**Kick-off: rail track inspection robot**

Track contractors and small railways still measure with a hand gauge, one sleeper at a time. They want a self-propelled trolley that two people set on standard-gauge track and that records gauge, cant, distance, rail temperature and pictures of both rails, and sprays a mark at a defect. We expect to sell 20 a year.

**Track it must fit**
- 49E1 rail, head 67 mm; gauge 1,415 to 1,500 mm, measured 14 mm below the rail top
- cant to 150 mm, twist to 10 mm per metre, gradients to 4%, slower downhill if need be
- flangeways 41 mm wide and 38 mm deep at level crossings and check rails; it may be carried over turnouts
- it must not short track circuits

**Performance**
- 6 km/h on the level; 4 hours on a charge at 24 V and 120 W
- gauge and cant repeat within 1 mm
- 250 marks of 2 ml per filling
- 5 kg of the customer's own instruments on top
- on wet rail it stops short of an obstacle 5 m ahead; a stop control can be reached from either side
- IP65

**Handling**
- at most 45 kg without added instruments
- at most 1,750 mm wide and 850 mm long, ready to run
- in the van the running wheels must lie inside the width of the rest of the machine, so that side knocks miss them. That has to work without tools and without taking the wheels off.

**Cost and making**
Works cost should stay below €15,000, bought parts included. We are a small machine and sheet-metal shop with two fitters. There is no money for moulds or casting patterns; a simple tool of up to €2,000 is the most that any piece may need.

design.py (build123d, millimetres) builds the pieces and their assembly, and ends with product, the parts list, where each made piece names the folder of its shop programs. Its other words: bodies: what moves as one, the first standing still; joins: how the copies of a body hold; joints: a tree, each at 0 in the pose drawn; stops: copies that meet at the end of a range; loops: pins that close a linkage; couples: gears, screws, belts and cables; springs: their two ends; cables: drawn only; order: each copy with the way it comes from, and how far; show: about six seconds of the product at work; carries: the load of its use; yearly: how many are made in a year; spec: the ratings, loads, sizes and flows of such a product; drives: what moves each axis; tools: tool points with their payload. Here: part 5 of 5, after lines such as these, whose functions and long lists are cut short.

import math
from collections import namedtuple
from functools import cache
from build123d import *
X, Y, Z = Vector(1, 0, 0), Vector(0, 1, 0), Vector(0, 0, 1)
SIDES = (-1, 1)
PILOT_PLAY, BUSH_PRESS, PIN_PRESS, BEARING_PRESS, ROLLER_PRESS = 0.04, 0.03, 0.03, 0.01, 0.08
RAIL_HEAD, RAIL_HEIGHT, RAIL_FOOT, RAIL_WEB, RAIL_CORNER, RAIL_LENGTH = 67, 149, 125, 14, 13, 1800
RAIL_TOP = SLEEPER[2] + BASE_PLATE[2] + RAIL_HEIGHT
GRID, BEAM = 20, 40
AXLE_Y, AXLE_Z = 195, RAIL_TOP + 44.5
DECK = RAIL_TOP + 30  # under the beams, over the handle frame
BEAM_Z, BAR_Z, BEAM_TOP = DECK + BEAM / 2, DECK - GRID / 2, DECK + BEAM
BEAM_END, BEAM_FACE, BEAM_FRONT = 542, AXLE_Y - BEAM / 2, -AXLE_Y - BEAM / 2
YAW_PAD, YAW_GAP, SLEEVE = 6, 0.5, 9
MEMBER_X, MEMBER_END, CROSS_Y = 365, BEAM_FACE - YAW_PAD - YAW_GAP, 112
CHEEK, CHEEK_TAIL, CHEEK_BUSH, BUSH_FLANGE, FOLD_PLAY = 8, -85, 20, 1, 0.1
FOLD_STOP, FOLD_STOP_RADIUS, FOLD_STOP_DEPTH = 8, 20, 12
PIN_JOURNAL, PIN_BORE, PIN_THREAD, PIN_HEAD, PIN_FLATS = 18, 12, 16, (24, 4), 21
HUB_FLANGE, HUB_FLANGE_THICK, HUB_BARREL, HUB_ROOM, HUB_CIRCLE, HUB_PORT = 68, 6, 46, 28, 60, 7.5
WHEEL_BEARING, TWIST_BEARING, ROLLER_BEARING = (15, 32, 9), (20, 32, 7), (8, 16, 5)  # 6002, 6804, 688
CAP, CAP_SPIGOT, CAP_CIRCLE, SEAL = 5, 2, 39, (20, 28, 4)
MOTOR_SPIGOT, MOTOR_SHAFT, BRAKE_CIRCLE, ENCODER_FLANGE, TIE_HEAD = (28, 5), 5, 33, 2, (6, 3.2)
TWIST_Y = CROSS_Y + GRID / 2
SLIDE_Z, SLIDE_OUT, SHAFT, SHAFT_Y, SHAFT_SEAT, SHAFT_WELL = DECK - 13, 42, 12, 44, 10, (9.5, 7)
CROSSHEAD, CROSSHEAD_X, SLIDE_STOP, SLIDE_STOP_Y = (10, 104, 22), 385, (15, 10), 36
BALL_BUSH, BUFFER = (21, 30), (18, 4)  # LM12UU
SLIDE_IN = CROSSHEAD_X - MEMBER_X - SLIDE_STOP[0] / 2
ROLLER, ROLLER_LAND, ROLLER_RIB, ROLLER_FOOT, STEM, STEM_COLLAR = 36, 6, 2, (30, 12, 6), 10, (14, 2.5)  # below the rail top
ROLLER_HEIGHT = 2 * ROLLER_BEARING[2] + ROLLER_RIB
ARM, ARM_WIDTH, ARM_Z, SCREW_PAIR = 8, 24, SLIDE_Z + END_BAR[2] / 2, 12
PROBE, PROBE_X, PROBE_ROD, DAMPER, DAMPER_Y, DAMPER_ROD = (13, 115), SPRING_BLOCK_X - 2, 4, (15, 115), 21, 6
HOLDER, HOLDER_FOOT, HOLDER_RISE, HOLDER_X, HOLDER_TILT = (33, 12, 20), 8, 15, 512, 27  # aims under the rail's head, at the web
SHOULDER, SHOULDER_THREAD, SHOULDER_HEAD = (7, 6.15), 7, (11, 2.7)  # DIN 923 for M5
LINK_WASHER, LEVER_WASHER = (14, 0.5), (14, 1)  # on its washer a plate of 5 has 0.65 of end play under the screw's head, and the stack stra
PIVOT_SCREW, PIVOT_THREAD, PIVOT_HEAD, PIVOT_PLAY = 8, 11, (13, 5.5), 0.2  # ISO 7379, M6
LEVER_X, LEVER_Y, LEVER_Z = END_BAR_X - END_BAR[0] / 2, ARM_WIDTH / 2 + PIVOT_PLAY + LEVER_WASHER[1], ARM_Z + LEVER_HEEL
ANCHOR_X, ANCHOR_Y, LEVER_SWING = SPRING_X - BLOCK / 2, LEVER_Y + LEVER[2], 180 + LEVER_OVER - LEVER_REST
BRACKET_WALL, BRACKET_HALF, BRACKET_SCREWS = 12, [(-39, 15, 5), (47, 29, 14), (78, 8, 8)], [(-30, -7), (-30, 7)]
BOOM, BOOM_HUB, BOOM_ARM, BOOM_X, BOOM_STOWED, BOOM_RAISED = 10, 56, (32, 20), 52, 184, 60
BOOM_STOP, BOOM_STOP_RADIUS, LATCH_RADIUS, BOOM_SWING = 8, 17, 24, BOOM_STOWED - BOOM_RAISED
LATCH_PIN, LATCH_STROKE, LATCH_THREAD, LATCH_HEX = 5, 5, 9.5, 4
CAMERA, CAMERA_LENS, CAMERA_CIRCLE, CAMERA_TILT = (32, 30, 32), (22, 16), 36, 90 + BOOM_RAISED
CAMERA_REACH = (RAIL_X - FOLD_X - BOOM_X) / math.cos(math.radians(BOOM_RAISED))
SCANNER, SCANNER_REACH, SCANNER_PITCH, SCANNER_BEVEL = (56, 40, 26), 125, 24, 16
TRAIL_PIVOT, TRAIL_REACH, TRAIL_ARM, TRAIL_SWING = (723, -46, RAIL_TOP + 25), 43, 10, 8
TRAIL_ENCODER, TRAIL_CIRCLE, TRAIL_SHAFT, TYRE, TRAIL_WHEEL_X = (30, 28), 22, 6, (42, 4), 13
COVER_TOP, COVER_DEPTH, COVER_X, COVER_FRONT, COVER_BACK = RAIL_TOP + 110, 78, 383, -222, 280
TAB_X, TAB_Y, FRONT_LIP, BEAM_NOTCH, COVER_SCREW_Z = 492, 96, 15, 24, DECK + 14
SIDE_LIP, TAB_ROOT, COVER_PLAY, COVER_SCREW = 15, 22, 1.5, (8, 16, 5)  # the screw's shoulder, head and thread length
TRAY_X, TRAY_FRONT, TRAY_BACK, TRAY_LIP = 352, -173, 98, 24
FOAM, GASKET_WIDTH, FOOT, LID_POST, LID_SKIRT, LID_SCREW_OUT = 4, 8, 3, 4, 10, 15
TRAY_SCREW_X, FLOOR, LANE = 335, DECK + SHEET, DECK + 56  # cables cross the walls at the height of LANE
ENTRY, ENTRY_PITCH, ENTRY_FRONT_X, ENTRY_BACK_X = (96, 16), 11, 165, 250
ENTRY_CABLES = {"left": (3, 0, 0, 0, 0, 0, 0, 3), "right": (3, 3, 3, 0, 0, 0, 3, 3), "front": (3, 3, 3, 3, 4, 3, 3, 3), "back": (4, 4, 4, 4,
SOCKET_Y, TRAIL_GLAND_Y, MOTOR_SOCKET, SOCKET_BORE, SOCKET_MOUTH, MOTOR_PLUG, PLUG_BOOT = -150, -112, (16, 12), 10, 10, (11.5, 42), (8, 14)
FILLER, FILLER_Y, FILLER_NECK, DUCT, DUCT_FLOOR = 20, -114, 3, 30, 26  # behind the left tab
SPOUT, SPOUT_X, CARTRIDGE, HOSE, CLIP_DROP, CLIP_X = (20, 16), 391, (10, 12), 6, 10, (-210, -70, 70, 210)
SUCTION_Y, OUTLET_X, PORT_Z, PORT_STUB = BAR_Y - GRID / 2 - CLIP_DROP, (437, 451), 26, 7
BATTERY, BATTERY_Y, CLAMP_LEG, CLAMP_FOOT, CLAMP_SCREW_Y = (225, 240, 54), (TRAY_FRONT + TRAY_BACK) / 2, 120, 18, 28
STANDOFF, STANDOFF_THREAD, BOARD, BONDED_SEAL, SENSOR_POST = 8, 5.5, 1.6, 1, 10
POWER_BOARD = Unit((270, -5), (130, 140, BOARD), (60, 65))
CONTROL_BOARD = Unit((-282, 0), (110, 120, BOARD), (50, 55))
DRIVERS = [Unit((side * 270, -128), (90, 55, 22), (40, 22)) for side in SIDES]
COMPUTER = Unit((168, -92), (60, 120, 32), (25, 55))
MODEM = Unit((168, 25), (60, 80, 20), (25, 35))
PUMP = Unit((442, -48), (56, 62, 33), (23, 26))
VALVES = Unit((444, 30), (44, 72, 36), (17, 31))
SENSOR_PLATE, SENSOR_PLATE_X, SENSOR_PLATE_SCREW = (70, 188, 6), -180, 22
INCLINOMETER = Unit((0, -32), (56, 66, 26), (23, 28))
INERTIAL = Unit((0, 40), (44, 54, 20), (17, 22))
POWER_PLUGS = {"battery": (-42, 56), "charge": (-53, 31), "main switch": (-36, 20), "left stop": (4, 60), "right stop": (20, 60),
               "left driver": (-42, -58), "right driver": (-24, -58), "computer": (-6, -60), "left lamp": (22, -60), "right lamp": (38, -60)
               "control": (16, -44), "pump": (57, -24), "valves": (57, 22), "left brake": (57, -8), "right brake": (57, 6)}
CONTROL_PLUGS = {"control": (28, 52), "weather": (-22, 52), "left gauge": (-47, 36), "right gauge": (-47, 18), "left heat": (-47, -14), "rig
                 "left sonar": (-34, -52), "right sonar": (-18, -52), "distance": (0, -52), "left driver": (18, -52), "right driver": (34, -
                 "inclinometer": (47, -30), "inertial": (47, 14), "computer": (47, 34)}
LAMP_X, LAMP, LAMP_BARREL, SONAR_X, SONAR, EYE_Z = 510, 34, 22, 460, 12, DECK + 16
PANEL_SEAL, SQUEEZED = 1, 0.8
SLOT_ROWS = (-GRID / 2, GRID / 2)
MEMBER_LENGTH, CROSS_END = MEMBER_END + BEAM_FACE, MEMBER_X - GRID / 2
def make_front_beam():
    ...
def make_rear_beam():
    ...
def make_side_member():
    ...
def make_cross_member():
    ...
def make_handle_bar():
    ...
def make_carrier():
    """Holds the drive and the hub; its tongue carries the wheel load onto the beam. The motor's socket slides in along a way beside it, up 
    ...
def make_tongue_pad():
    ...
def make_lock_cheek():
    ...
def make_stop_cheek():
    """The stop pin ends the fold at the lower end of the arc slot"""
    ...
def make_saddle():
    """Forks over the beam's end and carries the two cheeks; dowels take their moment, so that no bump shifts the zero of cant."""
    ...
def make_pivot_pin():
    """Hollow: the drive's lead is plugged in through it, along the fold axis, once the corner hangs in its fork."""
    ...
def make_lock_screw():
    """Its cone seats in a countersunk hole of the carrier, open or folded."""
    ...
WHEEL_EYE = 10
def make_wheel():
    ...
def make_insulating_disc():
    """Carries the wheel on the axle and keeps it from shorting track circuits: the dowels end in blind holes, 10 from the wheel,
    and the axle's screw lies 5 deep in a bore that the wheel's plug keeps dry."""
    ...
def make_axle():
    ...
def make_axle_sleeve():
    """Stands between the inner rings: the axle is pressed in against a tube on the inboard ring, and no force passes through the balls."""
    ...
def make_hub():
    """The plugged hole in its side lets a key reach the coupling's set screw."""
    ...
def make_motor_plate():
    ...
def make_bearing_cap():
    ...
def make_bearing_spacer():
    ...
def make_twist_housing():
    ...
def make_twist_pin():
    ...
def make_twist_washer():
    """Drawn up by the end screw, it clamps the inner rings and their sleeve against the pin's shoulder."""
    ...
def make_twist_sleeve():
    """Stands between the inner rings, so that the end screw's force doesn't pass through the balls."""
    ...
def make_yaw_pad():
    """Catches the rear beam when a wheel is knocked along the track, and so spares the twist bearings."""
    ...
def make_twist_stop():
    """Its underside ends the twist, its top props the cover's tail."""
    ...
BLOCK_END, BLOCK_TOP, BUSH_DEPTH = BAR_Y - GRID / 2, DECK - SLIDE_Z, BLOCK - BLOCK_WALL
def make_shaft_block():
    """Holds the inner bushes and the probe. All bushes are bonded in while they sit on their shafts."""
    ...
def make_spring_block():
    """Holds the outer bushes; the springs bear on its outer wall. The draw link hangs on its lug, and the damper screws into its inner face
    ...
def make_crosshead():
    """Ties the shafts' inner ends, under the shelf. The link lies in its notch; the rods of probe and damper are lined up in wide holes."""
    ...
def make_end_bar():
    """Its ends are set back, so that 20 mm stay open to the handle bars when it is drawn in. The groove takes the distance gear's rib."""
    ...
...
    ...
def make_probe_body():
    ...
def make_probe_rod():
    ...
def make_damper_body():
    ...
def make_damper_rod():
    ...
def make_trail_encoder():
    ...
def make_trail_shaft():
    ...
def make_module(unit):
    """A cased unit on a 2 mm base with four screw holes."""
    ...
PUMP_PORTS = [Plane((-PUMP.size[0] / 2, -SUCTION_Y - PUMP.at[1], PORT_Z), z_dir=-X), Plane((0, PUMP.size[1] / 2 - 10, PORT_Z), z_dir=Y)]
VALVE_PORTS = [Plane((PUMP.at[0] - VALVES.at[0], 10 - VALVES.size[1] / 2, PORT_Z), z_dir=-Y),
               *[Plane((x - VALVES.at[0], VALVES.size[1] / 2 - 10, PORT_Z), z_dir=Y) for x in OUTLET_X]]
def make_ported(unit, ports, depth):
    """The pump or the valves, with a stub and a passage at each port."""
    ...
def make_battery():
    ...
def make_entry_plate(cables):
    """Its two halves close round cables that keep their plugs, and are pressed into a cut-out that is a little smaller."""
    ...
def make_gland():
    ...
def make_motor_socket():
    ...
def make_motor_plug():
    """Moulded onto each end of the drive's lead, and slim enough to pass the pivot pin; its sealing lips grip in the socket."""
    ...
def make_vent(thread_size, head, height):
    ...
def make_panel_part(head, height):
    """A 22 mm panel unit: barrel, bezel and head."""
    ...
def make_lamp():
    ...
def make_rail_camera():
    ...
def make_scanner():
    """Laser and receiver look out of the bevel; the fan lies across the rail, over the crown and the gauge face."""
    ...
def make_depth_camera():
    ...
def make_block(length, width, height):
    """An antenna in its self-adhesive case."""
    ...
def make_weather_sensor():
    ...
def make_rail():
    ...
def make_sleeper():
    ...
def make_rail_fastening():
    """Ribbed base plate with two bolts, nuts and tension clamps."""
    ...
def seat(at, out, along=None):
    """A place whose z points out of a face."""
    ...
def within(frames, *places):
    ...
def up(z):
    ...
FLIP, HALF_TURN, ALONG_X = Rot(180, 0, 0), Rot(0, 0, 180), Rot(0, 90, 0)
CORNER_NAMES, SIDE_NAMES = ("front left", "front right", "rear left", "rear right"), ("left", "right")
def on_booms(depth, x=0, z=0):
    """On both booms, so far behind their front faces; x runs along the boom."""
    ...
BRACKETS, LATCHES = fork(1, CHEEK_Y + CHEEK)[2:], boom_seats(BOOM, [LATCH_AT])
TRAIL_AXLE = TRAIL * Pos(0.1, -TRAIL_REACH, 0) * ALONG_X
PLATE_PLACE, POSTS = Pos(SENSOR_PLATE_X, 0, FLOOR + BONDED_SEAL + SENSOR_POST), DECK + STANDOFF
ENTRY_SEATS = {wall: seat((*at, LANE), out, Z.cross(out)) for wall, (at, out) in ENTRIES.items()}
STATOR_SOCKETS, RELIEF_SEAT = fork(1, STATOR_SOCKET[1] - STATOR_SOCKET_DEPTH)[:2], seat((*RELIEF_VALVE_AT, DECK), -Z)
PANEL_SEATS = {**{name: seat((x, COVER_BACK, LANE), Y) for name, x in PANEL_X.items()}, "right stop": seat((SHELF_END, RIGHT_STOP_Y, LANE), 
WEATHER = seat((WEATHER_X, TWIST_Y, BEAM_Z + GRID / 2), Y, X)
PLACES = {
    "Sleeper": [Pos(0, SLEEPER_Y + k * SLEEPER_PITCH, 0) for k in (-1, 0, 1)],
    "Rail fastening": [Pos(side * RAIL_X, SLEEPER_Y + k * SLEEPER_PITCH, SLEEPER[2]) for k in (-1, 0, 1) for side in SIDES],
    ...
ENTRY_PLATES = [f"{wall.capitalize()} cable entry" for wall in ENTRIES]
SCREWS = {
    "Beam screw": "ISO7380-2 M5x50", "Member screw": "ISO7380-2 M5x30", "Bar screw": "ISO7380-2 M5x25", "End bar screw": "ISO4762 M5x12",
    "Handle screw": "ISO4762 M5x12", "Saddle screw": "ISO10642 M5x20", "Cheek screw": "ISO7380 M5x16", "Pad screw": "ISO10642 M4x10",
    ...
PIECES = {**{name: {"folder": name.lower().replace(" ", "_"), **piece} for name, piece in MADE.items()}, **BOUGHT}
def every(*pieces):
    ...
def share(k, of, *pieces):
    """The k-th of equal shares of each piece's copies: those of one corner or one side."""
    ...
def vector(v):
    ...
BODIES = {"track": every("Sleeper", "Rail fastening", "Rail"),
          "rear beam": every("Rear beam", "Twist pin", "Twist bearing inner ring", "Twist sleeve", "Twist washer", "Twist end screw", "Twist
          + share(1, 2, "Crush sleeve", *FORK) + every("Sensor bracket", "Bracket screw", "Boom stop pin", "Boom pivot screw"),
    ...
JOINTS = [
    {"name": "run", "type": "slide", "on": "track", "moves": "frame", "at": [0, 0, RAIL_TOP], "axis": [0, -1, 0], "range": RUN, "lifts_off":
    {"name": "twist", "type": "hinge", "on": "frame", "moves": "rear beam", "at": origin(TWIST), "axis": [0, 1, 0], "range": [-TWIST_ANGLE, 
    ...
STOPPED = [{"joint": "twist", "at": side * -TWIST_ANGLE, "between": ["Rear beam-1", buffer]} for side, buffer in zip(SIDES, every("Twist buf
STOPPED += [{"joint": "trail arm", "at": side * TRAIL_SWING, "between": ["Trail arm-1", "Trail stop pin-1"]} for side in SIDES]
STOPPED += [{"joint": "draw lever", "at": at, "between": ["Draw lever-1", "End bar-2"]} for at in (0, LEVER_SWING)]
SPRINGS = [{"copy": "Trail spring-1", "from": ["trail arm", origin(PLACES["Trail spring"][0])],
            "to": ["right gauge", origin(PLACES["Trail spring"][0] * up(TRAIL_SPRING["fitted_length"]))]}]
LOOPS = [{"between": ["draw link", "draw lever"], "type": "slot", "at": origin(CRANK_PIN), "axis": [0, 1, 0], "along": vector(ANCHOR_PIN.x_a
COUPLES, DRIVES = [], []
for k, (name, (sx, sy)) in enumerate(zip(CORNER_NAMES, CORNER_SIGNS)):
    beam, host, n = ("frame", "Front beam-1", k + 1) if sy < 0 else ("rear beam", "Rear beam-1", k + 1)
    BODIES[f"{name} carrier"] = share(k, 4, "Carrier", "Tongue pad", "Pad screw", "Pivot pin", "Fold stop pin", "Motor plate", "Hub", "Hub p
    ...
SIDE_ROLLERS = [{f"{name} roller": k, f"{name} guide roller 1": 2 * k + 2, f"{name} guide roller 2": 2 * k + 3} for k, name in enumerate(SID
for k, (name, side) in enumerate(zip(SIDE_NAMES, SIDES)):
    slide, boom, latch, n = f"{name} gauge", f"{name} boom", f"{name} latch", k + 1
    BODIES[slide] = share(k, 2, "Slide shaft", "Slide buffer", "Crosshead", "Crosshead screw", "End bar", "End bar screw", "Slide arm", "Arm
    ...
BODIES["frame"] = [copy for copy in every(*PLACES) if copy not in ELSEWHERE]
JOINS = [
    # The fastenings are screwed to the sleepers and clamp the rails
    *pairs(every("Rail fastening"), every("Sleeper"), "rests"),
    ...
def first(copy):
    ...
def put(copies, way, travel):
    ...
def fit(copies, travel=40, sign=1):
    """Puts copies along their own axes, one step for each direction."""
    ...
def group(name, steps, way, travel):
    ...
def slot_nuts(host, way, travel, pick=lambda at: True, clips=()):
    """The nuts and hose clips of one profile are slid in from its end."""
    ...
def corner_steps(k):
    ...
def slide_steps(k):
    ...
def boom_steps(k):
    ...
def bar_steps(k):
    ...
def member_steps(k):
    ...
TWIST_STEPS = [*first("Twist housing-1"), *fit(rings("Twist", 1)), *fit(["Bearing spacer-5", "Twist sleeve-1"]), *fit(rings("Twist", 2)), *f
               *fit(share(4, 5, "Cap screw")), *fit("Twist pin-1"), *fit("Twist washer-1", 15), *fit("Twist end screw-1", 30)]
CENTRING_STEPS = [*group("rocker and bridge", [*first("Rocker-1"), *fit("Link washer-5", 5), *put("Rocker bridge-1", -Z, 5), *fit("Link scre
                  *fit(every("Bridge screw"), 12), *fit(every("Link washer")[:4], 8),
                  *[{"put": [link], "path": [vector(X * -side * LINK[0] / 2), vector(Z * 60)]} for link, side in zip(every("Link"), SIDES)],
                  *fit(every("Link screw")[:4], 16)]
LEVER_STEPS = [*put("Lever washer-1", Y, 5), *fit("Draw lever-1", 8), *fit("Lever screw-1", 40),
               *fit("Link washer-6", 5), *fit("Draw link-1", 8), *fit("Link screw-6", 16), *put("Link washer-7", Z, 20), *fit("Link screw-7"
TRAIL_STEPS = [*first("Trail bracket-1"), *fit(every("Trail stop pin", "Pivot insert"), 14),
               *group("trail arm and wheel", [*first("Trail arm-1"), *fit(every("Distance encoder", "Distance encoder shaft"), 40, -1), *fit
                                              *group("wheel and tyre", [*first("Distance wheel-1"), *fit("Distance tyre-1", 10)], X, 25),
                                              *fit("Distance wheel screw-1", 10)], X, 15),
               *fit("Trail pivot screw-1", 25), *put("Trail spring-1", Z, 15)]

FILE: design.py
TRAY_STEPS = [*first("Tray-1"), *put(every("Standoff")[:-8] + every("Clamp stud", "Lid post"), -Z, 12), *fit(every(*ENTRY_PLATES), 8),
              *fit([*every("Gland seal", "Socket seal"), "Panel seal-5"], 5), *fit(every("Cable gland", "Breather", "Relief valve", "Motor socket"), 14),
              *fit([*every("Gland nut", "Socket nut"), "Barrel nut-5"], 12),
              *fit(every("Gasket", "Battery pad"), 80)]
FLOOR_STEPS = [*first("Nose floor-1"), *fit(every("Satellite antenna", "Radio antenna"), 10)]
NOSE_STEPS = [*first("Nose-1"), *fit("Window pane-1", 6),
              *[step for k in range(4) for step in group(f"nose block {k + 1}", [*first(f"Nose block-{k + 1}"), *fit(share(k, 5, "Insert"), 8)], -Z, 25)],
              *fit(share(0, 2, "Nose screw"), 10), *fit(every("Lamp seal", "Sensor seal"), 5), *fit(every("Lamp", "Obstacle sensor"), 20),
              *fit(every("Barrel nut")[5:] + every("Obstacle sensor nut"), 16),
              *group("depth camera", [*first("Camera mount-1"), *fit(share(4, 5, "Insert"), 8), *put("Depth camera-1", -Y, 30), *fit(every("Depth camera screw"), 12)], Y, 40)]
ROBOT_STEPS = [
    *first("Front beam-1"), *slot_nuts("beam", X, 2 * BEAM_END), *fit(share(0, 2, "Crush sleeve"), 45),
    *group("left member", member_steps(0), Y, 10), *group("right member", member_steps(1), Y, 10), *fit(every("Beam screw"), 55),
    *group("cross member and pivot", [*first("Cross member-1"), *slot_nuts("cross", X, 2 * CROSS_END, clips=share(1, 2, "Hose clip")),
                                      *group("twist pivot", TWIST_STEPS, Y, 10),
                                      *fit(every("Twist housing screw"), 35), *fit("Weather sensor-1", 10), *fit(every("Weather sensor screw"), 12)], Z, 60),
    *fit(every("Member screw"), 35), *put("Rear beam-1", Y, 10), *fit(share(1, 2, "Crush sleeve"), 45), *fit(every("Twist pin screw"), 55),
    *[step for n in (1, 2) for step in group(f"twist stop {n}", [*first(f"Twist stop-{n}"), *fit(f"Twist buffer-{n}", 5, -1)], Z, 10)], *fit(every("Twist stop screw"), 35),
    *group("front handle bar", bar_steps(0), -Z, 10), *group("rear handle bar", bar_steps(1), -Z, 10), *fit(every("Bar screw"), 30),
    *slide_steps(0), *slide_steps(1), *CENTRING_STEPS,
    *fit(every("Sensor holder"), 10), *fit(every("Holder screw"), 30), *fit(every("Rail thermometer", "Spray nozzle"), 25),
    *[step for k in range(4) for step in corner_steps(k)],
    *LEVER_STEPS, *group("distance gear", TRAIL_STEPS, X, 15), *fit(every("Trail bracket screw"), 28),
    *fit(every("Motor plug")[2:], 40), *fit(every("Cable liner"), 15), *fit(every("Pin plug"), 10), *boom_steps(0), *boom_steps(1),
    *fit(every("Handle"), 10), *fit(every("Handle screw"), 45), *group("tray", TRAY_STEPS, Z, 50), *fit(every("Motor plug")[:2], 12),
    *fit(every("Bonded seal ring", "Bonded seal lip"), 80), *fit(every("Tray screw", "Sensor post"), 80),
    *fit(every("Sensor plate", "Battery", "Power board", "Controller board", "Motor driver", "Computer", "Modem"), 80), *put("Battery clamp-1", Z, 80),
    *fit(every("Inclinometer", "Inertial unit"), 80),
    *group("left shelf", [*first("Shelf-1"), *fit(share(0, 2, "Clinch nut"), 5)], Z, 10),
    *group("right shelf", [*first("Shelf-2"), *fit(share(1, 2, "Clinch nut"), 5), *put(every("Standoff")[-8:], -Z, 10)], Z, 10),
    *group("tank", [*first("Tank-1"), *fit("Tank plug-1", 12), *fit("Tank cartridge-1", 15, -1)], Z, 35), *fit(every("Pump", "Valves", "Shelf washer"), 40),
    *fit(every("Sensor plate screw", "Clamp nut", "Board screw", "Module screw", "Shelf screw", "Tank screw"), 80),
    *fit("Panel seal-4", 5), *fit("Stop button-2", 40), *fit("Barrel nut-4", 35),
    *put("Lid-1", Z, 15), *fit(every("Lid screw"), 10), *fit(every("Cover foot"), 5, -1),
    *put(every("Nose rib", "Nose stay"), -Y, 10), *fit(every("Rib screw"), 20), *group("nose floor", FLOOR_STEPS, -Z, 20), *fit(every("Floor screw"), 10),
    *group("nose", NOSE_STEPS, Z, 60), *fit(share(1, 2, "Nose screw"), 10), *fit(every("Nose block screw", "Mount screw"), 16),
    *group("cover", [*first("Cover-1"), *fit(every("Instrument nut"), 5), *fit(every("Instrument screw"), 10), *fit(every("Panel seal")[:3], 5), *fit(["Stop button-1", *every("Main switch", "Charge socket")], 40),
                     *fit(every("Barrel nut")[:3], 40)], Z, 85),
    *fit(every("Cover screw"), 10),
]
ORDER = [{"put": every("Sleeper")}, *fit(every("Rail fastening"), 10), *put(every("Rail"), Y, RAIL_LENGTH), *group("robot", ROBOT_STEPS, Z, 80)]


# ---------------------------------------------------------------- cables and hoses

RISER_X, UNDER = 386, DECK - 22.5  # the gap beside the side members, and the lowest level of a lead
BOARD_TOP = POSTS + BOARD


def cable(d, *corners, finish="black rubber", carried=()):
    """Straight runs between the corners, with bends of 3.3 diameters' radius. carried: the bodies of the first corners; the frame holds the rest."""
    corners, bodies = [Vector(corner) for corner in corners], [*carried, *["frame"] * len(corners)]
    ways = [(after - here).normalized() for here, after in zip(corners, corners[1:])]
    points = [(bodies[0], corners[0], ways[0])]
    for body, corner, before, after in zip(bodies[1:], corners[1:], ways, ways[1:]):
        reach = 3.3 * d * math.tan(math.radians(before.get_angle(after)) / 2)
        points += [(body, corner - before * reach, before), (body, corner + after * reach, after)]
    points.append(("frame", corners[-1], ways[-1]))
    return {"d": d, "finish": finish, "through": [[body, vector(at), vector(way)] for body, at, way in points]}


def off(place, straight):
    """Leaves a terminal along its z."""
    return place.position, (place * up(straight)).position


def onto(point, height):
    """Drops into a socket from this height."""
    return (*point[:2], height), point


def power(plug):
    return tuple(Vector(*POWER_BOARD.at, BOARD_TOP) + Vector(POWER_PLUGS[plug]))


def battery_pin(side):
    return tuple(Vector(power("battery")) + X * side * 3.6)


def control(plug):
    return tuple(Vector(*CONTROL_BOARD.at, BOARD_TOP) + Vector(CONTROL_PLUGS[plug]))


def port(unit, x=0, y=0, base=POSTS):
    return unit.at[0] + x, unit.at[1] + y, base + unit.size[2]


def entry(wall, hole, outside, inside):
    """Straight through one of the eight holes of an entry in the tray's wall."""
    return tuple((ENTRY_SEATS[wall] * Pos((hole - 3.5) * ENTRY_PITCH, 0, z)).position for z in (outside, -inside))


def probe_cable(side, hole, inside, *further):
    """Over the rear shaft, under the shaft block's cut corner, up beside the side member and into the tray."""
    lane, start = BLOCK_END - 6, Vector(side * (PROBE_X - 17), PROBE[0] / 2, SLIDE_Z)
    return cable(3, start, start + Y * 10, (side * 534, SHAFT_Y - 8, DECK - 2), (side * 512, lane, DECK - 2), (side * 475, lane, UNDER), (side * RISER_X, lane, UNDER),
                 *entry(SIDE_NAMES[side > 0], hole, RISER_X - TRAY_X, inside), *further, finish="red plastic")


def heat_cable(side, hole, inside, *further):
    """Along the tab's front wall, then over the side member into the tray."""
    tail, high = HEAT_TAILS[side > 0], BEAM_TOP + 6
    outside, end = entry(SIDE_NAMES[side > 0], hole, 16, inside)
    return cable(3, *off(tail, (high - tail.position.Z) / math.sin(math.radians(HOLDER_TILT))), (outside.X, tail.position.Y, high), outside, end, *further)


def motor_cables(side):
    """The drive's lead lies on the fold axis, so folding only twists it; a second lead joins its socket on the tray to the driver."""
    k = side > 0
    socket, driver = PLACES["Motor socket"][k], DRIVERS[k]
    start, bend = off(STATOR_SOCKETS[k] * up(MOTOR_PLUG[1]), 20)
    return [cable(6, start, bend, (side * 560, bend.Y, AXLE_Z), (side * 475, SOCKET_Y, AXLE_Z), *off(socket * up(MOTOR_PLUG[1]), 20)[::-1], carried=[f"{CORNER_NAMES[k]} carrier"]),
            cable(6, (socket * up(-MOTOR_SOCKET[1])).position, *onto(port(driver, y=SOCKET_Y - driver.at[1]), LANE))]


def boom_cable(side, lead, lane, z, leave, hole, climb, *further):
    """Down a boom to its pivot, where the swing only twists it, and under the bracket to a back slot of the beam. It leaves that near the twist pivot,
    where the beam hardly moves, and passes over it into the tray. lane: the camera's lead, 1, lies beside the scanner's, -1."""
    k, slot, high, low = side > 0, AXLE_Y + BEAM / 2 - 3.5, LANE + 10, UNDER + 3.5
    x, y, under = side * leave[0], leave[1], BRACKETS[k].position.Y + BRACKET_WALL / 2 + 2.5 * lane
    down = [on_booms(BOOM + depth, along, across)[k].position for along, across, depth in (*lead, (2.5 * lane, 0, lead[-1][2]))]
    turn = Vector(down[-1].X, on_booms(BOOM + 52)[k].position.Y, down[-1].Z)
    rise = [(side * (reach - 20 * lane), back, height) for reach, back, height in ((500, under, low), (465, slot + 24, z), (420, slot, z))]
    along = [turn, (turn.X, turn.Y, low), (turn.X, under, low), *rise, (x + side * 50, slot, z)]
    outside, inside = entry("back", hole, 40, climb[0])
    return cable(4, *down, *along, (x, y, z), (x, y, high), (outside.X, y - 45, high), outside, inside, (inside.X, inside.Y - climb[1], 369.5), *further,
                 carried=[f"{SIDE_NAMES[k]} boom"] * len(down) + ["rear beam"] * len(along))


def hose(*corners):
    return cable(HOSE, *corners, finish="white plastic")


def tails(piece, local):
    return within(PLACES[piece], local)


CAMERA_LEAD = [*[(*polar(reach, 270 - CAMERA_TILT, CAMERA_REACH), 24) for reach in (CAMERA[2] / 2, CAMERA[2] / 2 + 8)], (90, 18, 24), (45, 0, 24)]
SCANNER_LEAD = [(SCANNER_REACH - SCANNER[0] / 2, 8, 19), (85, 8, 19), (60, 0, 19)]
LOW_SLOT, HIGH_SLOT = (BEAM_Z + z for z in SLOT_ROWS)
HEAT_TAILS, NOZZLE_TAILS = tails("Rail thermometer", up(18)), tails("Spray nozzle", up(18))
LAMP_TAILS, SONAR_TAILS = tails("Lamp", up(-18) * FLIP), tails("Obstacle sensor", up(-16) * FLIP)
PANEL_TAILS = {name: place * up(SQUEEZED - 34) * FLIP for name, place in PANEL_SEATS.items()}
ENCODER_TAIL, WEATHER_TAIL = TRAIL_AXLE * seat((-TRAIL_ENCODER[0] / 2, 0, -18), -X), WEATHER * seat((0, -9, 10), -Y)
DEPTH_TAIL, SATELLITE_TAIL = seat((0, CAMERA_BACK, EYE_Z), Y), PLACES["Satellite antenna"][0] * up(12)
RADIO_TAILS, BATTERY_POLES = tails("Radio antenna", up(6)), [seat((BATTERY[0] / 2, y, FLOOR + 48), X) for y in (48, 60)]
PUMP_TAILS, VALVE_TAILS = (within(PLACES[piece], *[port.offset(PORT_STUB).location for port in ports]) for piece, ports in (("Pump", PUMP_PORTS), ("Valves", VALVE_PORTS)))
PLATE_TOP, HOSE_Z = PLATE_PLACE.position.Z + SENSOR_PLATE[2], POSTS + PORT_Z

# Supply rails, all from the power board:
#   24 V traction: battery 25.6 V, 20 A fuse, main switch, two relays in series; 14 A at peak, 2 x 2.5 mm2 from the battery
#   24 V auxiliary: 3 A fuse after the main switch, 2.2 A in all; stop loop with relay coils and brakes 0.6 A, lamps 0.13 A, pump 0.25 A, valves 0.17 A, both converters,
#     and the computer, 0.95 A with the cameras, scanners and modem on its USB hub
#   12 V, 2 A converter: thermometers, sonars, inclinometer and inertial unit, 0.15 A
#   Charging: from the socket through the 20 A fuse to the battery, 2 x 1.5 mm2
#   5 V, 2 A converter: controller and distance encoder, 0.2 A; the controller's 3.3 V regulator feeds the gauge probes and the weather sensor
# Each motor comes wired with its brake and encoder to one socket; its lead has a plug at each end (3 x 0.75 mm2 for 7 A, 2 x 0.25, 5 x 0.14).
#   Drivers: 2 x 1.5 mm2 and CAN.
# Stop loop: both buttons in series feed the relay coils, and by a three-core lead to each driver its safe-torque-off input and the brake's coil.
#   A button therefore takes away torque, brake current and the drivers' supply by wiring alone, whatever the motors feed back.
#   The controller has an output for each relay and a third for the brakes' return, and reads the drivers' supply.
#   Start: the first relay charges the drivers through 22 Ohm, the second bridges that, the drivers boot and hold the wheels, and only then the brakes lift.
#   To park, the brakes close before the torque goes. A supply that is there with both relays off, or that jumps with the first, shows a welded relay and bars the start.
# The controller stops the robot on a lost link, and within 0.3 s when the depth camera finds an obstacle within 5 m. Wet rail brakes it with 0.56 m/s2,
#   so the inclinometer limits the speed downhill: 6 km/h to 1.5%, 5 km/h to 2.5%, 4 km/h to 4%, each a stop within 4.1 m. It refuses steeper track.
#   The sonars only guard the last 0.3 m when it starts. It reverses only while the handset's key is held, at 2 km/h.
#   It must not start while the gauge probes read less than 1415: the slides are then drawn in, and nothing guides the robot.
# Gauge probes, thermometers, sonars: the controller's analogue inputs. Distance encoder: its counter. Weather: I2C. Inclinometer, inertial unit: CAN.
#   Each pin-out on the controller has a plug of its own: XH 3 for the 12 V sensors, XH 4 for CAN, XH 5 for the encoder, PH 3 for the probes, PH 4 for I2C, PH 6 for the computer.
# Rail cameras, scanners, depth camera, modem: USB to the computer. Antennas: coaxial leads to the modem. There is no fan.
# The right stop button stays on its shelf. The leads of the cover's three panel parts have 40 mm of slack or more, and sealed plugs under its open tail.
CABLES = [
    *motor_cables(-1),
    *motor_cables(1),
    hose(PLACES["Tank cartridge"][0].position, (RISER_X, -SUCTION_Y, BAR_Z), (RISER_X, -SUCTION_Y, HOSE_Z), PUMP_TAILS[0].position),
    hose(PUMP_TAILS[1].position, VALVE_TAILS[0].position),
    hose(*off(NOZZLE_TAILS[0], 15), *[(x, CROSS_Y, DECK - CLIP_DROP) for x in (-430, 400)], (OUTLET_X[0], CROSS_Y, HOSE_Z), VALVE_TAILS[1].position),
    hose(*off(NOZZLE_TAILS[1], 52), *off(VALVE_TAILS[2], 6)[::-1]),
    probe_cable(-1, 0, 23, control("left gauge")),  # left gauge probe
    boom_cable(-1, CAMERA_LEAD, 1, LOW_SLOT, (90, 238), 2, (20, 20), *onto(port(COMPUTER, 0, 20), 363.5)),  # left rail camera
    boom_cable(-1, SCANNER_LEAD, -1, HIGH_SLOT, (110, 226), 3, (10, 20), *onto(port(COMPUTER, 0, 40), 369.5)),  # left scanner
    heat_cable(-1, 7, 14, *onto(control("left heat"), 336)),  # left thermometer
    probe_cable(1, 7, 38, (215, 25, 363.5), (-160, 25, 363.5), *onto(control("right gauge"), 336)),  # right gauge probe
    boom_cable(1, CAMERA_LEAD, 1, LOW_SLOT, (90, 262), 0, (10, 30), (220, -50, 348), *onto(port(COMPUTER, 18, 20), 369.5)),  # right rail camera
    boom_cable(1, SCANNER_LEAD, -1, HIGH_SLOT, (110, 250), 1, (30, 15), (220, -50, 363.5), *onto(port(COMPUTER, 18, 40), 356)),  # right scanner
    heat_cable(1, 0, 30, (130, -35, 363.5), (-215, -35, 363.5), *onto(control("right heat"), 348)),  # right thermometer
    cable(3, *onto(port(PUMP, -12, 16), LANE)[::-1], *entry("right", 2, 30, 14), *onto(power("pump"), 336)),  # pump
    cable(3, *onto(port(VALVES, -14, -2.5), LANE)[::-1], entry("right", 6, 0, 14)[1], *onto(power("valves"), 336)),  # valves
    cable(4, *off(ENCODER_TAIL, 42), (630, -124, 288), (505, -124, 288), (430, TRAIL_GLAND_Y, LANE), (TRAY_X - 30, TRAIL_GLAND_Y, LANE), (195, -95, 369.5), (-230, -95, 369.5),
          *onto(control("distance"), 336), carried=["trail arm"]),  # distance encoder, with a bow for the slide's stroke
    cable(3, WEATHER_TAIL.position, *entry("back", 7, TWIST_Y + 10 - TRAY_BACK, 26), (120, 70, 363.5), (-165, 70, 363.5), *onto(control("weather"), 348)),  # weather sensor
    cable(3, *off(LAMP_TAILS[0], 12), *entry("front", 0, 60, 18), *onto(power("left lamp"), 336)),  # left lamp
    cable(3, *off(SONAR_TAILS[0], 12), *entry("front", 1, 64, 18), (125, -150, 369.5), (-205, -150, 369.5), *onto(control("left sonar"), 336)),  # left sonar
    cable(3, *off(RADIO_TAILS[0], 30), *entry("front", 2, 128, 14), *onto(port(MODEM, -15, -20), 369.5)),  # left radio antenna
    cable(3, *off(SATELLITE_TAIL, 20), (90, -270, 332), *entry("front", 3, 64, 50), (135, -123, 348), *onto(port(MODEM, -15, 15), 348)),  # satellite antenna
    cable(4, *off(DEPTH_TAIL, 12), *entry("front", 4, 60, 38), *onto(port(COMPUTER, -18, -20), 356)),  # depth camera
    cable(3, *off(RADIO_TAILS[1], 12), *entry("front", 5, 96, 110), *onto(port(MODEM, 15, -20), 342)),  # right radio antenna
    cable(3, *off(SONAR_TAILS[1], 12), *entry("front", 6, 108, 14), (175, -140, 363.5), (-205, -140, 363.5), *onto(control("right sonar"), 342)),  # right sonar
    cable(3, *off(LAMP_TAILS[1], 12), *entry("front", 7, 88, 14), *onto(power("right lamp"), 348)),  # right lamp
    cable(3, *off(PANEL_TAILS["left stop"], 14), *entry("back", 6, 40, 18), *onto(power("left stop"), 336)),  # left stop
    cable(6, *off(PANEL_TAILS["main switch"], 30), *entry("back", 5, 72, 14), (240, 65, 356), *onto(power("main switch"), 342)),  # main switch
    cable(5, *off(PANEL_TAILS["charge socket"], 16), *entry("back", 4, 100, 18), (244.5, 55, 363.5), *onto(power("charge"), 356)),  # charge socket
    cable(3, *off(PANEL_TAILS["right stop"], 45), *entry("right", 1, 30, 40), *onto(power("right stop"), 342)),  # right stop
    cable(3.6, *off(BATTERY_POLES[0], 58), *onto(battery_pin(1), 348), finish="red plastic"),  # battery plus
    cable(3.6, *off(BATTERY_POLES[1], 14), *onto(battery_pin(-1), 336)),  # battery minus
    cable(5, *onto(power("left driver"), 336)[::-1], (185, -85, 369.5), (-195, -85, 369.5), *onto(port(DRIVERS[0], 20, 15), 342)),  # left driver supply
    cable(5, *onto(power("right driver"), 348)[::-1], *onto(port(DRIVERS[1], -20, 5), 348)),  # right driver supply
    cable(3, *onto(power("left brake"), 342)[::-1], (180, -75, 369.5), (-170, -75, 369.5), *onto(port(DRIVERS[0], 28, 0), 342)),  # left brake and torque-off
    cable(3, *onto(power("right brake"), 336)[::-1], *onto(port(DRIVERS[1], 10, 20), 348)),  # right brake and torque-off
    cable(5, *onto(power("control"), 336)[::-1], (155, 55, 363.5), (-130, 55, 363.5), *onto(control("control"), 348)),  # power board to controller
    cable(4, *onto(power("computer"), 356)[::-1], *onto(port(COMPUTER, 18, 0), 356)),  # computer supply
    cable(3, *onto(control("left driver"), 336)[::-1], *onto(port(DRIVERS[0], -10, 15), 342)),  # left driver bus
    cable(3, *onto(control("right driver"), 336)[::-1], (-145, -120, 363.5), (200, -120, 363.5), *onto(port(DRIVERS[1], 0, 0), 356)),  # right driver bus
    cable(3, *onto(control("computer"), 336)[::-1], (-135, -35, 369.5), (130, -35, 369.5), *onto(port(COMPUTER, -18, 0), 356)),  # computer link
    cable(4, *onto(port(MODEM, 15, 15), 348)[::-1], *onto(port(COMPUTER, 18, -20), 363.5)),  # modem
    cable(3, *onto(control("inclinometer"), 356)[::-1], *onto(port(INCLINOMETER, SENSOR_PLATE_X, 0, PLATE_TOP), 356)),  # inclinometer
    cable(3, *onto(control("inertial"), 342)[::-1], *onto(port(INERTIAL, SENSOR_PLATE_X, 0, PLATE_TOP), 356)),  # inertial unit
]


def rolled(distance):
    """Joint values after the robot has run so far along the rails."""
    def turn(radius):
        return round(math.degrees(distance / radius), 1)

    return {"run": distance, **{f"{name} wheel": turn(AXLE_Z - RAIL_TOP) for name in CORNER_NAMES}, "distance wheel": turn(TYRE[0] / 2 + TYRE[1]),
            **{roller: side * turn(ROLLER / 2) for side, rollers in zip(SIDES, SIDE_ROLLERS) for roller in rollers}}


def both(joint, value):
    return {f"{name} {joint}": value for name in SIDE_NAMES}


def drawn(lever, stroke):
    return {"draw lever": lever, "right gauge": -stroke}


LEVER_FREE, LEVER_DRAWN = 100, 140
SHOW = [{"move": {**drawn(LEVER_FREE, 0), **both("latch", LATCH_STROKE)}, "seconds": 0.4},
        {"move": {**drawn(LEVER_DRAWN, SLIDE_IN), **both("boom", BOOM_SWING), "trail arm": -TRAIL_SWING}, "seconds": 0.7},
        {"move": {**drawn(LEVER_SWING, SLIDE_IN), **both("latch", 0)}, "seconds": 0.3},
        {"move": drawn(LEVER_DRAWN, SLIDE_IN), "seconds": 0.2},
        {"move": {**drawn(LEVER_FREE, 0), "trail arm": 0}, "seconds": 0.3},
        {"move": drawn(0, 0), "seconds": 0.3},
        {"light": True, "seconds": 0.3},
        {"move": rolled(700), "seconds": 1.4},
        {"move": rolled(-520), "seconds": 1.9},
        {"move": rolled(0), "seconds": 1}]


def copies(piece, shape):
    return [place * shape for place in PLACES[piece]]


if __name__ == "__main__":
    assembly = Compound(children=[
        *copies("Sleeper", make_sleeper()),  # Sleeper
        *copies("Rail fastening", make_rail_fastening()),  # Rail fastening
        *copies("Rail", make_rail()),  # Rail
        *copies("Front beam", make_front_beam()),  # Front beam
        *copies("Rear beam", make_rear_beam()),  # Rear beam
        *copies("Side member", make_side_member()),  # Side member
        *copies("Cross member", make_cross_member()),  # Cross member
        *copies("Handle bar", make_handle_bar()),  # Handle bar
        *copies("Slot nut", make_slot_nut()),  # Slot nut
        *copies("Crush sleeve", make_ring(5.3, SLEEVE, -BEAM, 0)),  # Crush sleeve
        *copies("Beam screw", make_screw(SCREWS["Beam screw"])),  # Beam screw
        *copies("Member screw", make_screw(SCREWS["Member screw"])),  # Member screw
        *copies("Bar screw", make_screw(SCREWS["Bar screw"])),  # Bar screw
        *copies("Handle", make_handle()),  # Handle
        *copies("Handle screw", make_screw(SCREWS["Handle screw"])),  # Handle screw
        *copies("Saddle", make_saddle()),  # Saddle
        *copies("Saddle screw", make_screw(SCREWS["Saddle screw"])),  # Saddle screw
        *copies("Cheek dowel", make_dowel(4, 2 * CHEEK)),  # Cheek dowel
        *copies("Lock cheek", make_lock_cheek()),  # Lock cheek
        *copies("Stop cheek", make_stop_cheek()),  # Stop cheek
        *copies("Cheek screw", make_screw(SCREWS["Cheek screw"])),  # Cheek screw
        *copies("Fold bush", make_stepped((26, -BUSH_FLANGE, 0), (CHEEK_BUSH + 2 * BUSH_PRESS, 0, CHEEK), bore=PIN_JOURNAL)),  # Fold bush
        *copies("Pivot pin", make_pivot_pin()),  # Pivot pin
        *copies("Cable liner", make_stepped((PIN_BORE + 0.3, -7, 0), (15, 0, 1), bore=PLUG_BOOT[0])),  # Cable liner
        *copies("Fold stop pin", make_dowel(FOLD_STOP, 20)),  # Fold stop pin
        *copies("Pin plug", make_stepped((PIN_BORE + 0.4, -8, 0), (14, 0, 1))),  # Pin plug
        *copies("Lock screw", make_lock_screw()),  # Lock screw
        *copies("Carrier", make_carrier()),  # Carrier
        *copies("Tongue pad", make_tongue_pad()),  # Tongue pad
        *copies("Pad screw", make_screw(SCREWS["Pad screw"])),  # Pad screw
        *copies("Motor plate", make_motor_plate()),  # Motor plate
        *copies("Hub", make_hub()),  # Hub
        *copies("Hub plug", make_stepped((HUB_PORT + 0.4, -8, 0), (10, 0, 1))),  # Hub plug
        *copies("Hub screw", make_screw(SCREWS["Hub screw"])),  # Hub screw
        *copies("Wheel bearing inner ring", make_inner_ring(WHEEL_BEARING)),  # Wheel bearing inner ring
        *copies("Wheel bearing outer ring", make_outer_ring(WHEEL_BEARING)),  # Wheel bearing outer ring
        *copies("Bearing spacer", make_bearing_spacer()),  # Bearing spacer
        *copies("Bearing cap", make_bearing_cap()),  # Bearing cap
        *copies("Cap screw", make_screw(SCREWS["Cap screw"])),  # Cap screw
        *copies("Lip seal", make_ring(*SEAL[:2], 0, SEAL[2])),  # Lip seal
        *copies("Axle", make_axle()),  # Axle
        *copies("Axle sleeve", make_axle_sleeve()),  # Axle sleeve
        *copies("Circlip", make_circlip()),  # Circlip
        *copies("Drive dowel", make_dowel(4, 10)),  # Drive dowel
        *copies("Insulating disc", make_insulating_disc()),  # Insulating disc
        *copies("Disc screw", make_screw(SCREWS["Disc screw"])),  # Disc screw
        *copies("Wheel", make_wheel()),  # Wheel
        *copies("Wheel screw", make_screw(SCREWS["Wheel screw"])),  # Wheel screw
        *copies("Wheel plug", make_stepped((WHEEL_EYE + 1.5, -10, 0))),  # Wheel plug
        *copies("Gearhead", make_gearhead()),  # Gearhead
        *copies("Gearhead output", make_gearhead_output()),  # Gearhead output
        *copies("Sun pinion", make_ring(MOTOR_SHAFT, 8, PINION_START, PINION_END)),  # Sun pinion
        *copies("Motor stator", make_motor_stator()),  # Motor stator
        *copies("Motor rotor", make_motor_rotor()),  # Motor rotor
        *copies("Motor brake", make_motor_brake()),  # Motor brake
        *copies("Brake disc", make_ring(MOTOR_SHAFT, 26, MOTOR_BACK - 5, MOTOR_BACK - 2)),  # Brake disc

        *copies("Motor encoder", make_motor_encoder()),  # Motor encoder
        *copies("Motor screw", make_screw(SCREWS["Motor screw"])),  # Motor screw
        *copies("Brake screw", make_screw(SCREWS["Brake screw"])),  # Brake screw
        *copies("Gearhead screw", make_screw(SCREWS["Gearhead screw"])),  # Gearhead screw
        *copies("Coupling hub", make_coupling_hub()),  # Coupling hub
        *copies("Coupling spider", make_coupling_spider()),  # Coupling spider
        *copies("Coupling screw", make_screw(SCREWS["Coupling screw"])),  # Coupling screw
        *copies("Twist housing", make_twist_housing()),  # Twist housing
        *copies("Twist pin", make_twist_pin()),  # Twist pin
        *copies("Twist bearing inner ring", make_inner_ring(TWIST_BEARING)),  # Twist bearing inner ring
        *copies("Twist bearing outer ring", make_outer_ring(TWIST_BEARING)),  # Twist bearing outer ring
        *copies("Twist sleeve", make_twist_sleeve()),  # Twist sleeve
        *copies("Twist washer", make_twist_washer()),  # Twist washer
        *copies("Twist end screw", make_screw(SCREWS["Twist end screw"])),  # Twist end screw
        *copies("Twist housing screw", make_screw(SCREWS["Twist housing screw"])),  # Twist housing screw
        *copies("Twist pin screw", make_screw(SCREWS["Twist pin screw"])),  # Twist pin screw
        *copies("Yaw pad", make_yaw_pad()),  # Yaw pad
        *copies("Yaw pad screw", make_screw(SCREWS["Yaw pad screw"])),  # Yaw pad screw
        *copies("Twist stop", make_twist_stop()),  # Twist stop
        *copies("Twist stop screw", make_screw(SCREWS["Twist stop screw"])),  # Twist stop screw
        *copies("Twist buffer", make_stepped((10, -FOOT, 0))),  # Twist buffer
        *copies("Shaft block", make_shaft_block()),  # Shaft block
        *copies("Spring block", make_spring_block()),  # Spring block
        *copies("Block screw", make_screw(SCREWS["Block screw"])),  # Block screw
        *copies("Slide shaft", make_slide_shaft()),  # Slide shaft
        *copies("Gauge spring", make_gauge_spring()),  # Gauge spring
        *copies("Ball bush", make_ring(SHAFT + 0.02, BALL_BUSH[0], 0, BALL_BUSH[1])),  # Ball bush
        *copies("Slide buffer", make_slide_buffer()),  # Slide buffer
        *copies("Slide stop", make_stepped((5, -5, 0), (SLIDE_STOP[0], 0, SLIDE_STOP[1]))),  # Slide stop
        *copies("Crosshead", make_crosshead()),  # Crosshead
        *copies("Crosshead screw", make_screw(SCREWS["Crosshead screw"])),  # Crosshead screw
        *copies("End bar", make_end_bar()),  # End bar
        *copies("End bar screw", make_screw(SCREWS["End bar screw"])),  # End bar screw
        *copies("Slide arm", make_slide_arm()),  # Slide arm
        *copies("Arm screw", make_screw(SCREWS["Arm screw"])),  # Arm screw
        *copies("Roller stem", make_roller_stem()),  # Roller stem
        *copies("Stem nut", make_nut(6, 10, 7)),  # Stem nut
        *copies("Gauge roller", make_gauge_roller()),  # Gauge roller
        *copies("Roller shim", make_ring(8.05, 10, 0, ROLLER_RIB)),  # Roller shim
        *copies("Roller bearing inner ring", make_inner_ring(ROLLER_BEARING)),  # Roller bearing inner ring
        *copies("Roller bearing outer ring", make_outer_ring(ROLLER_BEARING)),  # Roller bearing outer ring
        *copies("Roller washer", make_ring(4.3, 9, 0, 0.8)),  # Roller washer
        *copies("Roller screw", make_screw(SCREWS["Roller screw"])),  # Roller screw
        *copies("Foot", make_foot()),  # Foot
        *copies("Guide screw", make_pivot_screw(ROLLER_RIB + ROLLER_HEIGHT + ROLLER_FOOT[2])),  # Guide screw
        *copies("Gauge probe", make_probe_body()),  # Gauge probe
        *copies("Gauge probe rod", make_probe_rod()),  # Gauge probe rod
        *copies("Probe nut", make_nut(4, 7, 5)),  # Probe nut
        *copies("Probe screw", make_screw(SCREWS["Probe screw"])),  # Probe screw
        *copies("Slide damper", make_damper_body()),  # Slide damper
        *copies("Slide damper rod", make_damper_rod()),  # Slide damper rod
        *copies("Damper nut", make_nut(5, 8, 6.2)),  # Damper nut
        *copies("Rocker bridge", make_rocker_bridge()),  # Rocker bridge
        *copies("Bridge screw", make_screw(SCREWS["Bridge screw"])),  # Bridge screw
        *copies("Rocker", make_rocker()),  # Rocker
        *copies("Link", make_link()),  # Link
        *copies("Link screw", make_shoulder_screw()),  # Link screw
        *copies("Link washer", make_ring(SHOULDER[0] + 0.1, LINK_WASHER[0], 0, LINK_WASHER[1])),  # Link washer
        *copies("Draw lever", make_draw_lever()),  # Draw lever
        *copies("Lever screw", make_pivot_screw(LEVER_Y + ARM_WIDTH / 2)),  # Lever screw
        *copies("Lever washer", make_ring(PIVOT_SCREW + 0.1, LEVER_WASHER[0], 0, LEVER_WASHER[1])),  # Lever washer
        *copies("Draw link", make_draw_link()),  # Draw link
        *copies("Hanger", make_hanger()),  # Hanger
        *copies("Hanger screw", make_screw(SCREWS["Hanger screw"])),  # Hanger screw
        *copies("Sensor holder", make_sensor_holder()),  # Sensor holder
        *copies("Holder screw", make_screw(SCREWS["Holder screw"])),  # Holder screw
        *copies("Rail thermometer", make_stepped((12, -16, 0), (15, 0, 18))),  # Rail thermometer
        *copies("Spray nozzle", make_stepped((8, -22, -14), (12, -14, 0), (15, 0, 8), (6, 8, 18), bore=2)),  # Spray nozzle
        *copies("Sensor bracket", make_sensor_bracket()),  # Sensor bracket
        *copies("Bracket screw", make_screw(SCREWS["Bracket screw"])),  # Bracket screw
        *copies("Boom stop pin", make_dowel(BOOM_STOP, 20)),  # Boom stop pin
        *copies("Boom pivot screw", make_pivot_screw(BOOM + PIVOT_PLAY)),  # Boom pivot screw
        *copies("Camera boom", make_camera_boom()),  # Camera boom
        *copies("Latch", make_latch_body()),  # Latch
        *copies("Latch pin", make_latch_pin()),  # Latch pin
        *copies("Rail camera", make_rail_camera()),  # Rail camera
        *copies("Camera screw", make_screw(SCREWS["Camera screw"])),  # Camera screw
        *copies("Profile scanner", make_scanner()),  # Profile scanner
        *copies("Scanner screw", make_screw(SCREWS["Scanner screw"])),  # Scanner screw
        *copies("Trail bracket", make_trail_bracket()),  # Trail bracket
        *copies("Trail bracket screw", make_stepped((5, -25, 0), (20, 0, 4))),  # Trail bracket screw
        *copies("Trail arm", make_trail_arm()),  # Trail arm
        *copies("Pivot insert", make_ring(6, PIVOT_INSERT[0], -PIVOT_INSERT[1], 0)),  # Pivot insert
        *copies("Trail pivot screw", make_pivot_screw(TRAIL_ARM + PIVOT_PLAY)),  # Trail pivot screw
        *copies("Trail stop pin", make_dowel(4, 20)),  # Trail stop pin
        *copies("Trail spring", make_trail_spring()),  # Trail spring
        *copies("Distance encoder", make_trail_encoder()),  # Distance encoder
        *copies("Distance encoder shaft", make_trail_shaft()),  # Distance encoder shaft
        *copies("Encoder screw", make_screw(SCREWS["Encoder screw"])),  # Encoder screw
        *copies("Distance wheel", make_distance_wheel()),  # Distance wheel
        *copies("Distance tyre", make_tyre()),  # Distance tyre
        *copies("Distance wheel screw", make_screw(SCREWS["Distance wheel screw"])),  # Distance wheel screw
        *copies("Tray", make_tray()),  # Tray
        *copies("Bonded seal ring", make_ring(7.4, 10, 0, BONDED_SEAL)),  # Bonded seal ring
        *copies("Bonded seal lip", make_ring(5, 7.4, -0.15, BONDED_SEAL + 0.15)),  # Bonded seal lip
        *copies("Tray screw", make_screw(SCREWS["Tray screw"])),  # Tray screw
        *copies("Gasket", make_gasket()),  # Gasket
        *copies("Lid post", make_ring(4, LID_POST_HOLE, 0, LID_POST)),  # Lid post
        *copies("Lid", make_lid()),  # Lid
        *copies("Lid screw", make_screw(SCREWS["Lid screw"])),  # Lid screw
        *copies("Cover foot", make_stepped((10, -FOOT, 0))),  # Cover foot
        *copies("Standoff", make_standoff()),  # Standoff
        *copies("Clamp stud", make_stepped((STUD_HOLE, 0, 10))),  # Clamp stud
        *copies("Clinch nut", make_stepped((CLINCH_HOLE, -0.9, 0), (7.9, 0, 2), bore=4)),  # Clinch nut
        *copies("Left cable entry", make_entry_plate(ENTRY_CABLES["left"])),  # Left cable entry
        *copies("Right cable entry", make_entry_plate(ENTRY_CABLES["right"])),  # Right cable entry
        *copies("Front cable entry", make_entry_plate(ENTRY_CABLES["front"])),  # Front cable entry
        *copies("Back cable entry", make_entry_plate(ENTRY_CABLES["back"])),  # Back cable entry
        *copies("Cable gland", make_gland()),  # Cable gland
        *copies("Breather", make_vent(12, 17, 7)),  # Breather
        *copies("Relief valve", make_vent(22, 29, 9)),  # Relief valve
        *copies("Gland seal", make_ring(12, 15, -PANEL_SEAL, 0)),  # Gland seal
        *copies("Gland nut", make_nut(12, 17, 5)),  # Gland nut
        *copies("Motor socket", make_motor_socket()),  # Motor socket
        *copies("Socket seal", make_ring(MOTOR_SOCKET[0], 20, -PANEL_SEAL, 0)),  # Socket seal
        *copies("Socket nut", make_nut(MOTOR_SOCKET[0], 19, 4)),  # Socket nut
        *copies("Motor plug", make_motor_plug()),  # Motor plug
        *copies("Battery pad", make_battery_pad()),  # Battery pad
        *copies("Battery", make_battery()),  # Battery
        *copies("Battery clamp", make_battery_clamp()),  # Battery clamp
        *copies("Clamp nut", make_nut(4, 7, 5)),  # Clamp nut
        *copies("Power board", make_power_board()),  # Power board
        *copies("Controller board", make_controller_board()),  # Controller board
        *copies("Motor driver", make_module(DRIVERS[0])),  # Motor driver
        *copies("Computer", make_module(COMPUTER)),  # Computer
        *copies("Modem", make_module(MODEM)),  # Modem
        *copies("Board screw", make_screw(SCREWS["Board screw"])),  # Board screw
        *copies("Module screw", make_screw(SCREWS["Module screw"])),  # Module screw
        *copies("Sensor post", make_sensor_post()),  # Sensor post
        *copies("Sensor plate", make_sensor_plate()),  # Sensor plate
        *copies("Sensor plate screw", make_screw(SCREWS["Sensor plate screw"])),  # Sensor plate screw
        *copies("Inclinometer", make_module(INCLINOMETER)),  # Inclinometer
        *copies("Inertial unit", make_module(INERTIAL)),  # Inertial unit
        *copies("Weather sensor", make_weather_sensor()),  # Weather sensor
        *copies("Weather sensor screw", make_screw(SCREWS["Weather sensor screw"])),  # Weather sensor screw
        *copies("Shelf", make_shelf()),  # Shelf
        *copies("Shelf washer", make_ring(5.3, 10, 0, 1)),  # Shelf washer
        *copies("Shelf screw", make_screw(SCREWS["Shelf screw"])),  # Shelf screw
        *copies("Tank", make_tank()),  # Tank
        *copies("Tank screw", make_screw(SCREWS["Tank screw"])),  # Tank screw
        *copies("Tank plug", make_stepped((FILLER + 0.6, -9, 0), (FILLER + 8, 0, 3), bore=1)),  # Tank plug
        *copies("Tank cartridge", make_ring(HOSE, CARTRIDGE[0] + 0.08, 0, CARTRIDGE[1])),  # Tank cartridge
        *copies("Hose clip", make_hose_clip()),  # Hose clip
        *copies("Pump", make_ported(PUMP, PUMP_PORTS, 36)),  # Pump
        *copies("Valves", make_ported(VALVES, VALVE_PORTS, 6)),  # Valves
        *copies("Cover", make_cover()),  # Cover
        *copies("Cover screw", make_stepped((4, -COVER_SCREW[2], 0), (COVER_SCREW[0], 0, TAB_X - SHELF_END), (COVER_SCREW[1], TAB_X - SHELF_END, 7))),  # Cover screw
        *copies("Instrument nut", make_stepped((CLINCH_HOLE, -0.9, 0), (7.9, 0, 2), bore=4)),  # Instrument nut
        *copies("Instrument screw", make_screw(SCREWS["Instrument screw"])),  # Instrument screw
        *copies("Stop button", make_panel_part(30, 28)),  # Stop button
        *copies("Main switch", make_panel_part(22, 20)),  # Main switch
        *copies("Charge socket", make_panel_part(26, 16)),  # Charge socket
        *copies("Panel seal", make_ring(22, 29, -PANEL_SEAL, 0)),  # Panel seal
        *copies("Barrel nut", make_nut(22, 24, 4)),  # Barrel nut
        *copies("Nose", make_nose()),  # Nose
        *copies("Window pane", make_window_pane()),  # Window pane
        *copies("Nose rib", make_nose_rib()),  # Nose rib
        *copies("Nose stay", make_nose_stay()),  # Nose stay
        *copies("Rib screw", make_screw(SCREWS["Rib screw"])),  # Rib screw
        *copies("Nose floor", make_nose_floor()),  # Nose floor
        *copies("Floor screw", make_screw(SCREWS["Floor screw"])),  # Floor screw
        *copies("Nose block", make_nose_block()),  # Nose block
        *copies("Camera mount", make_camera_mount()),  # Camera mount
        *copies("Insert", make_ring(4, INSERT_HOLE, -6, 0)),  # Insert
        *copies("Nose screw", make_screw(SCREWS["Nose screw"])),  # Nose screw
        *copies("Nose block screw", make_screw(SCREWS["Nose block screw"])),  # Nose block screw
        *copies("Mount screw", make_screw(SCREWS["Mount screw"])),  # Mount screw
        *copies("Depth camera", make_depth_camera()),  # Depth camera
        *copies("Depth camera screw", make_screw(SCREWS["Depth camera screw"])),  # Depth camera screw
        *copies("Lamp", make_lamp()),  # Lamp
        *copies("Lamp seal", make_ring(LAMP_BARREL, LAMP - 2, -PANEL_SEAL, 0)),  # Lamp seal
        *copies("Obstacle sensor", make_stepped((SONAR, -16, 0), (SONAR + 3, 0, 1))),  # Obstacle sensor
        *copies("Sensor seal", make_ring(SONAR, SONAR + 3, -PANEL_SEAL, 0)),  # Sensor seal
        *copies("Obstacle sensor nut", make_nut(SONAR, 15, 3)),  # Obstacle sensor nut
        *copies("Satellite antenna", make_block(45, 45, 12)),  # Satellite antenna
        *copies("Radio antenna", make_block(80, 20, 6)),  # Radio antenna
    ])

product = {
    "name": "Rail track inspection robot",
    "yearly": 20,
    "pieces": PIECES,
    "bodies": BODIES,
    "joins": JOINS,
    "joints": JOINTS,
    "stops": STOPPED,
    "loops": LOOPS,
    "couples": COUPLES,
    "springs": SPRINGS,
    "drives": DRIVES,
    "tools": [{"on": "Cover-1", "at": [0, 0, COVER_TOP], "payload_kg": 5}],
    "cables": CABLES,
    "order": ORDER,
    "show": SHOW,
    "carries": [{"on": ["Cover-1"], "newtons": 50}],
    "spec": {"grams": 35000, "volts": 24, "watts": 120, "run_hours": 4, "ip": 65},
}
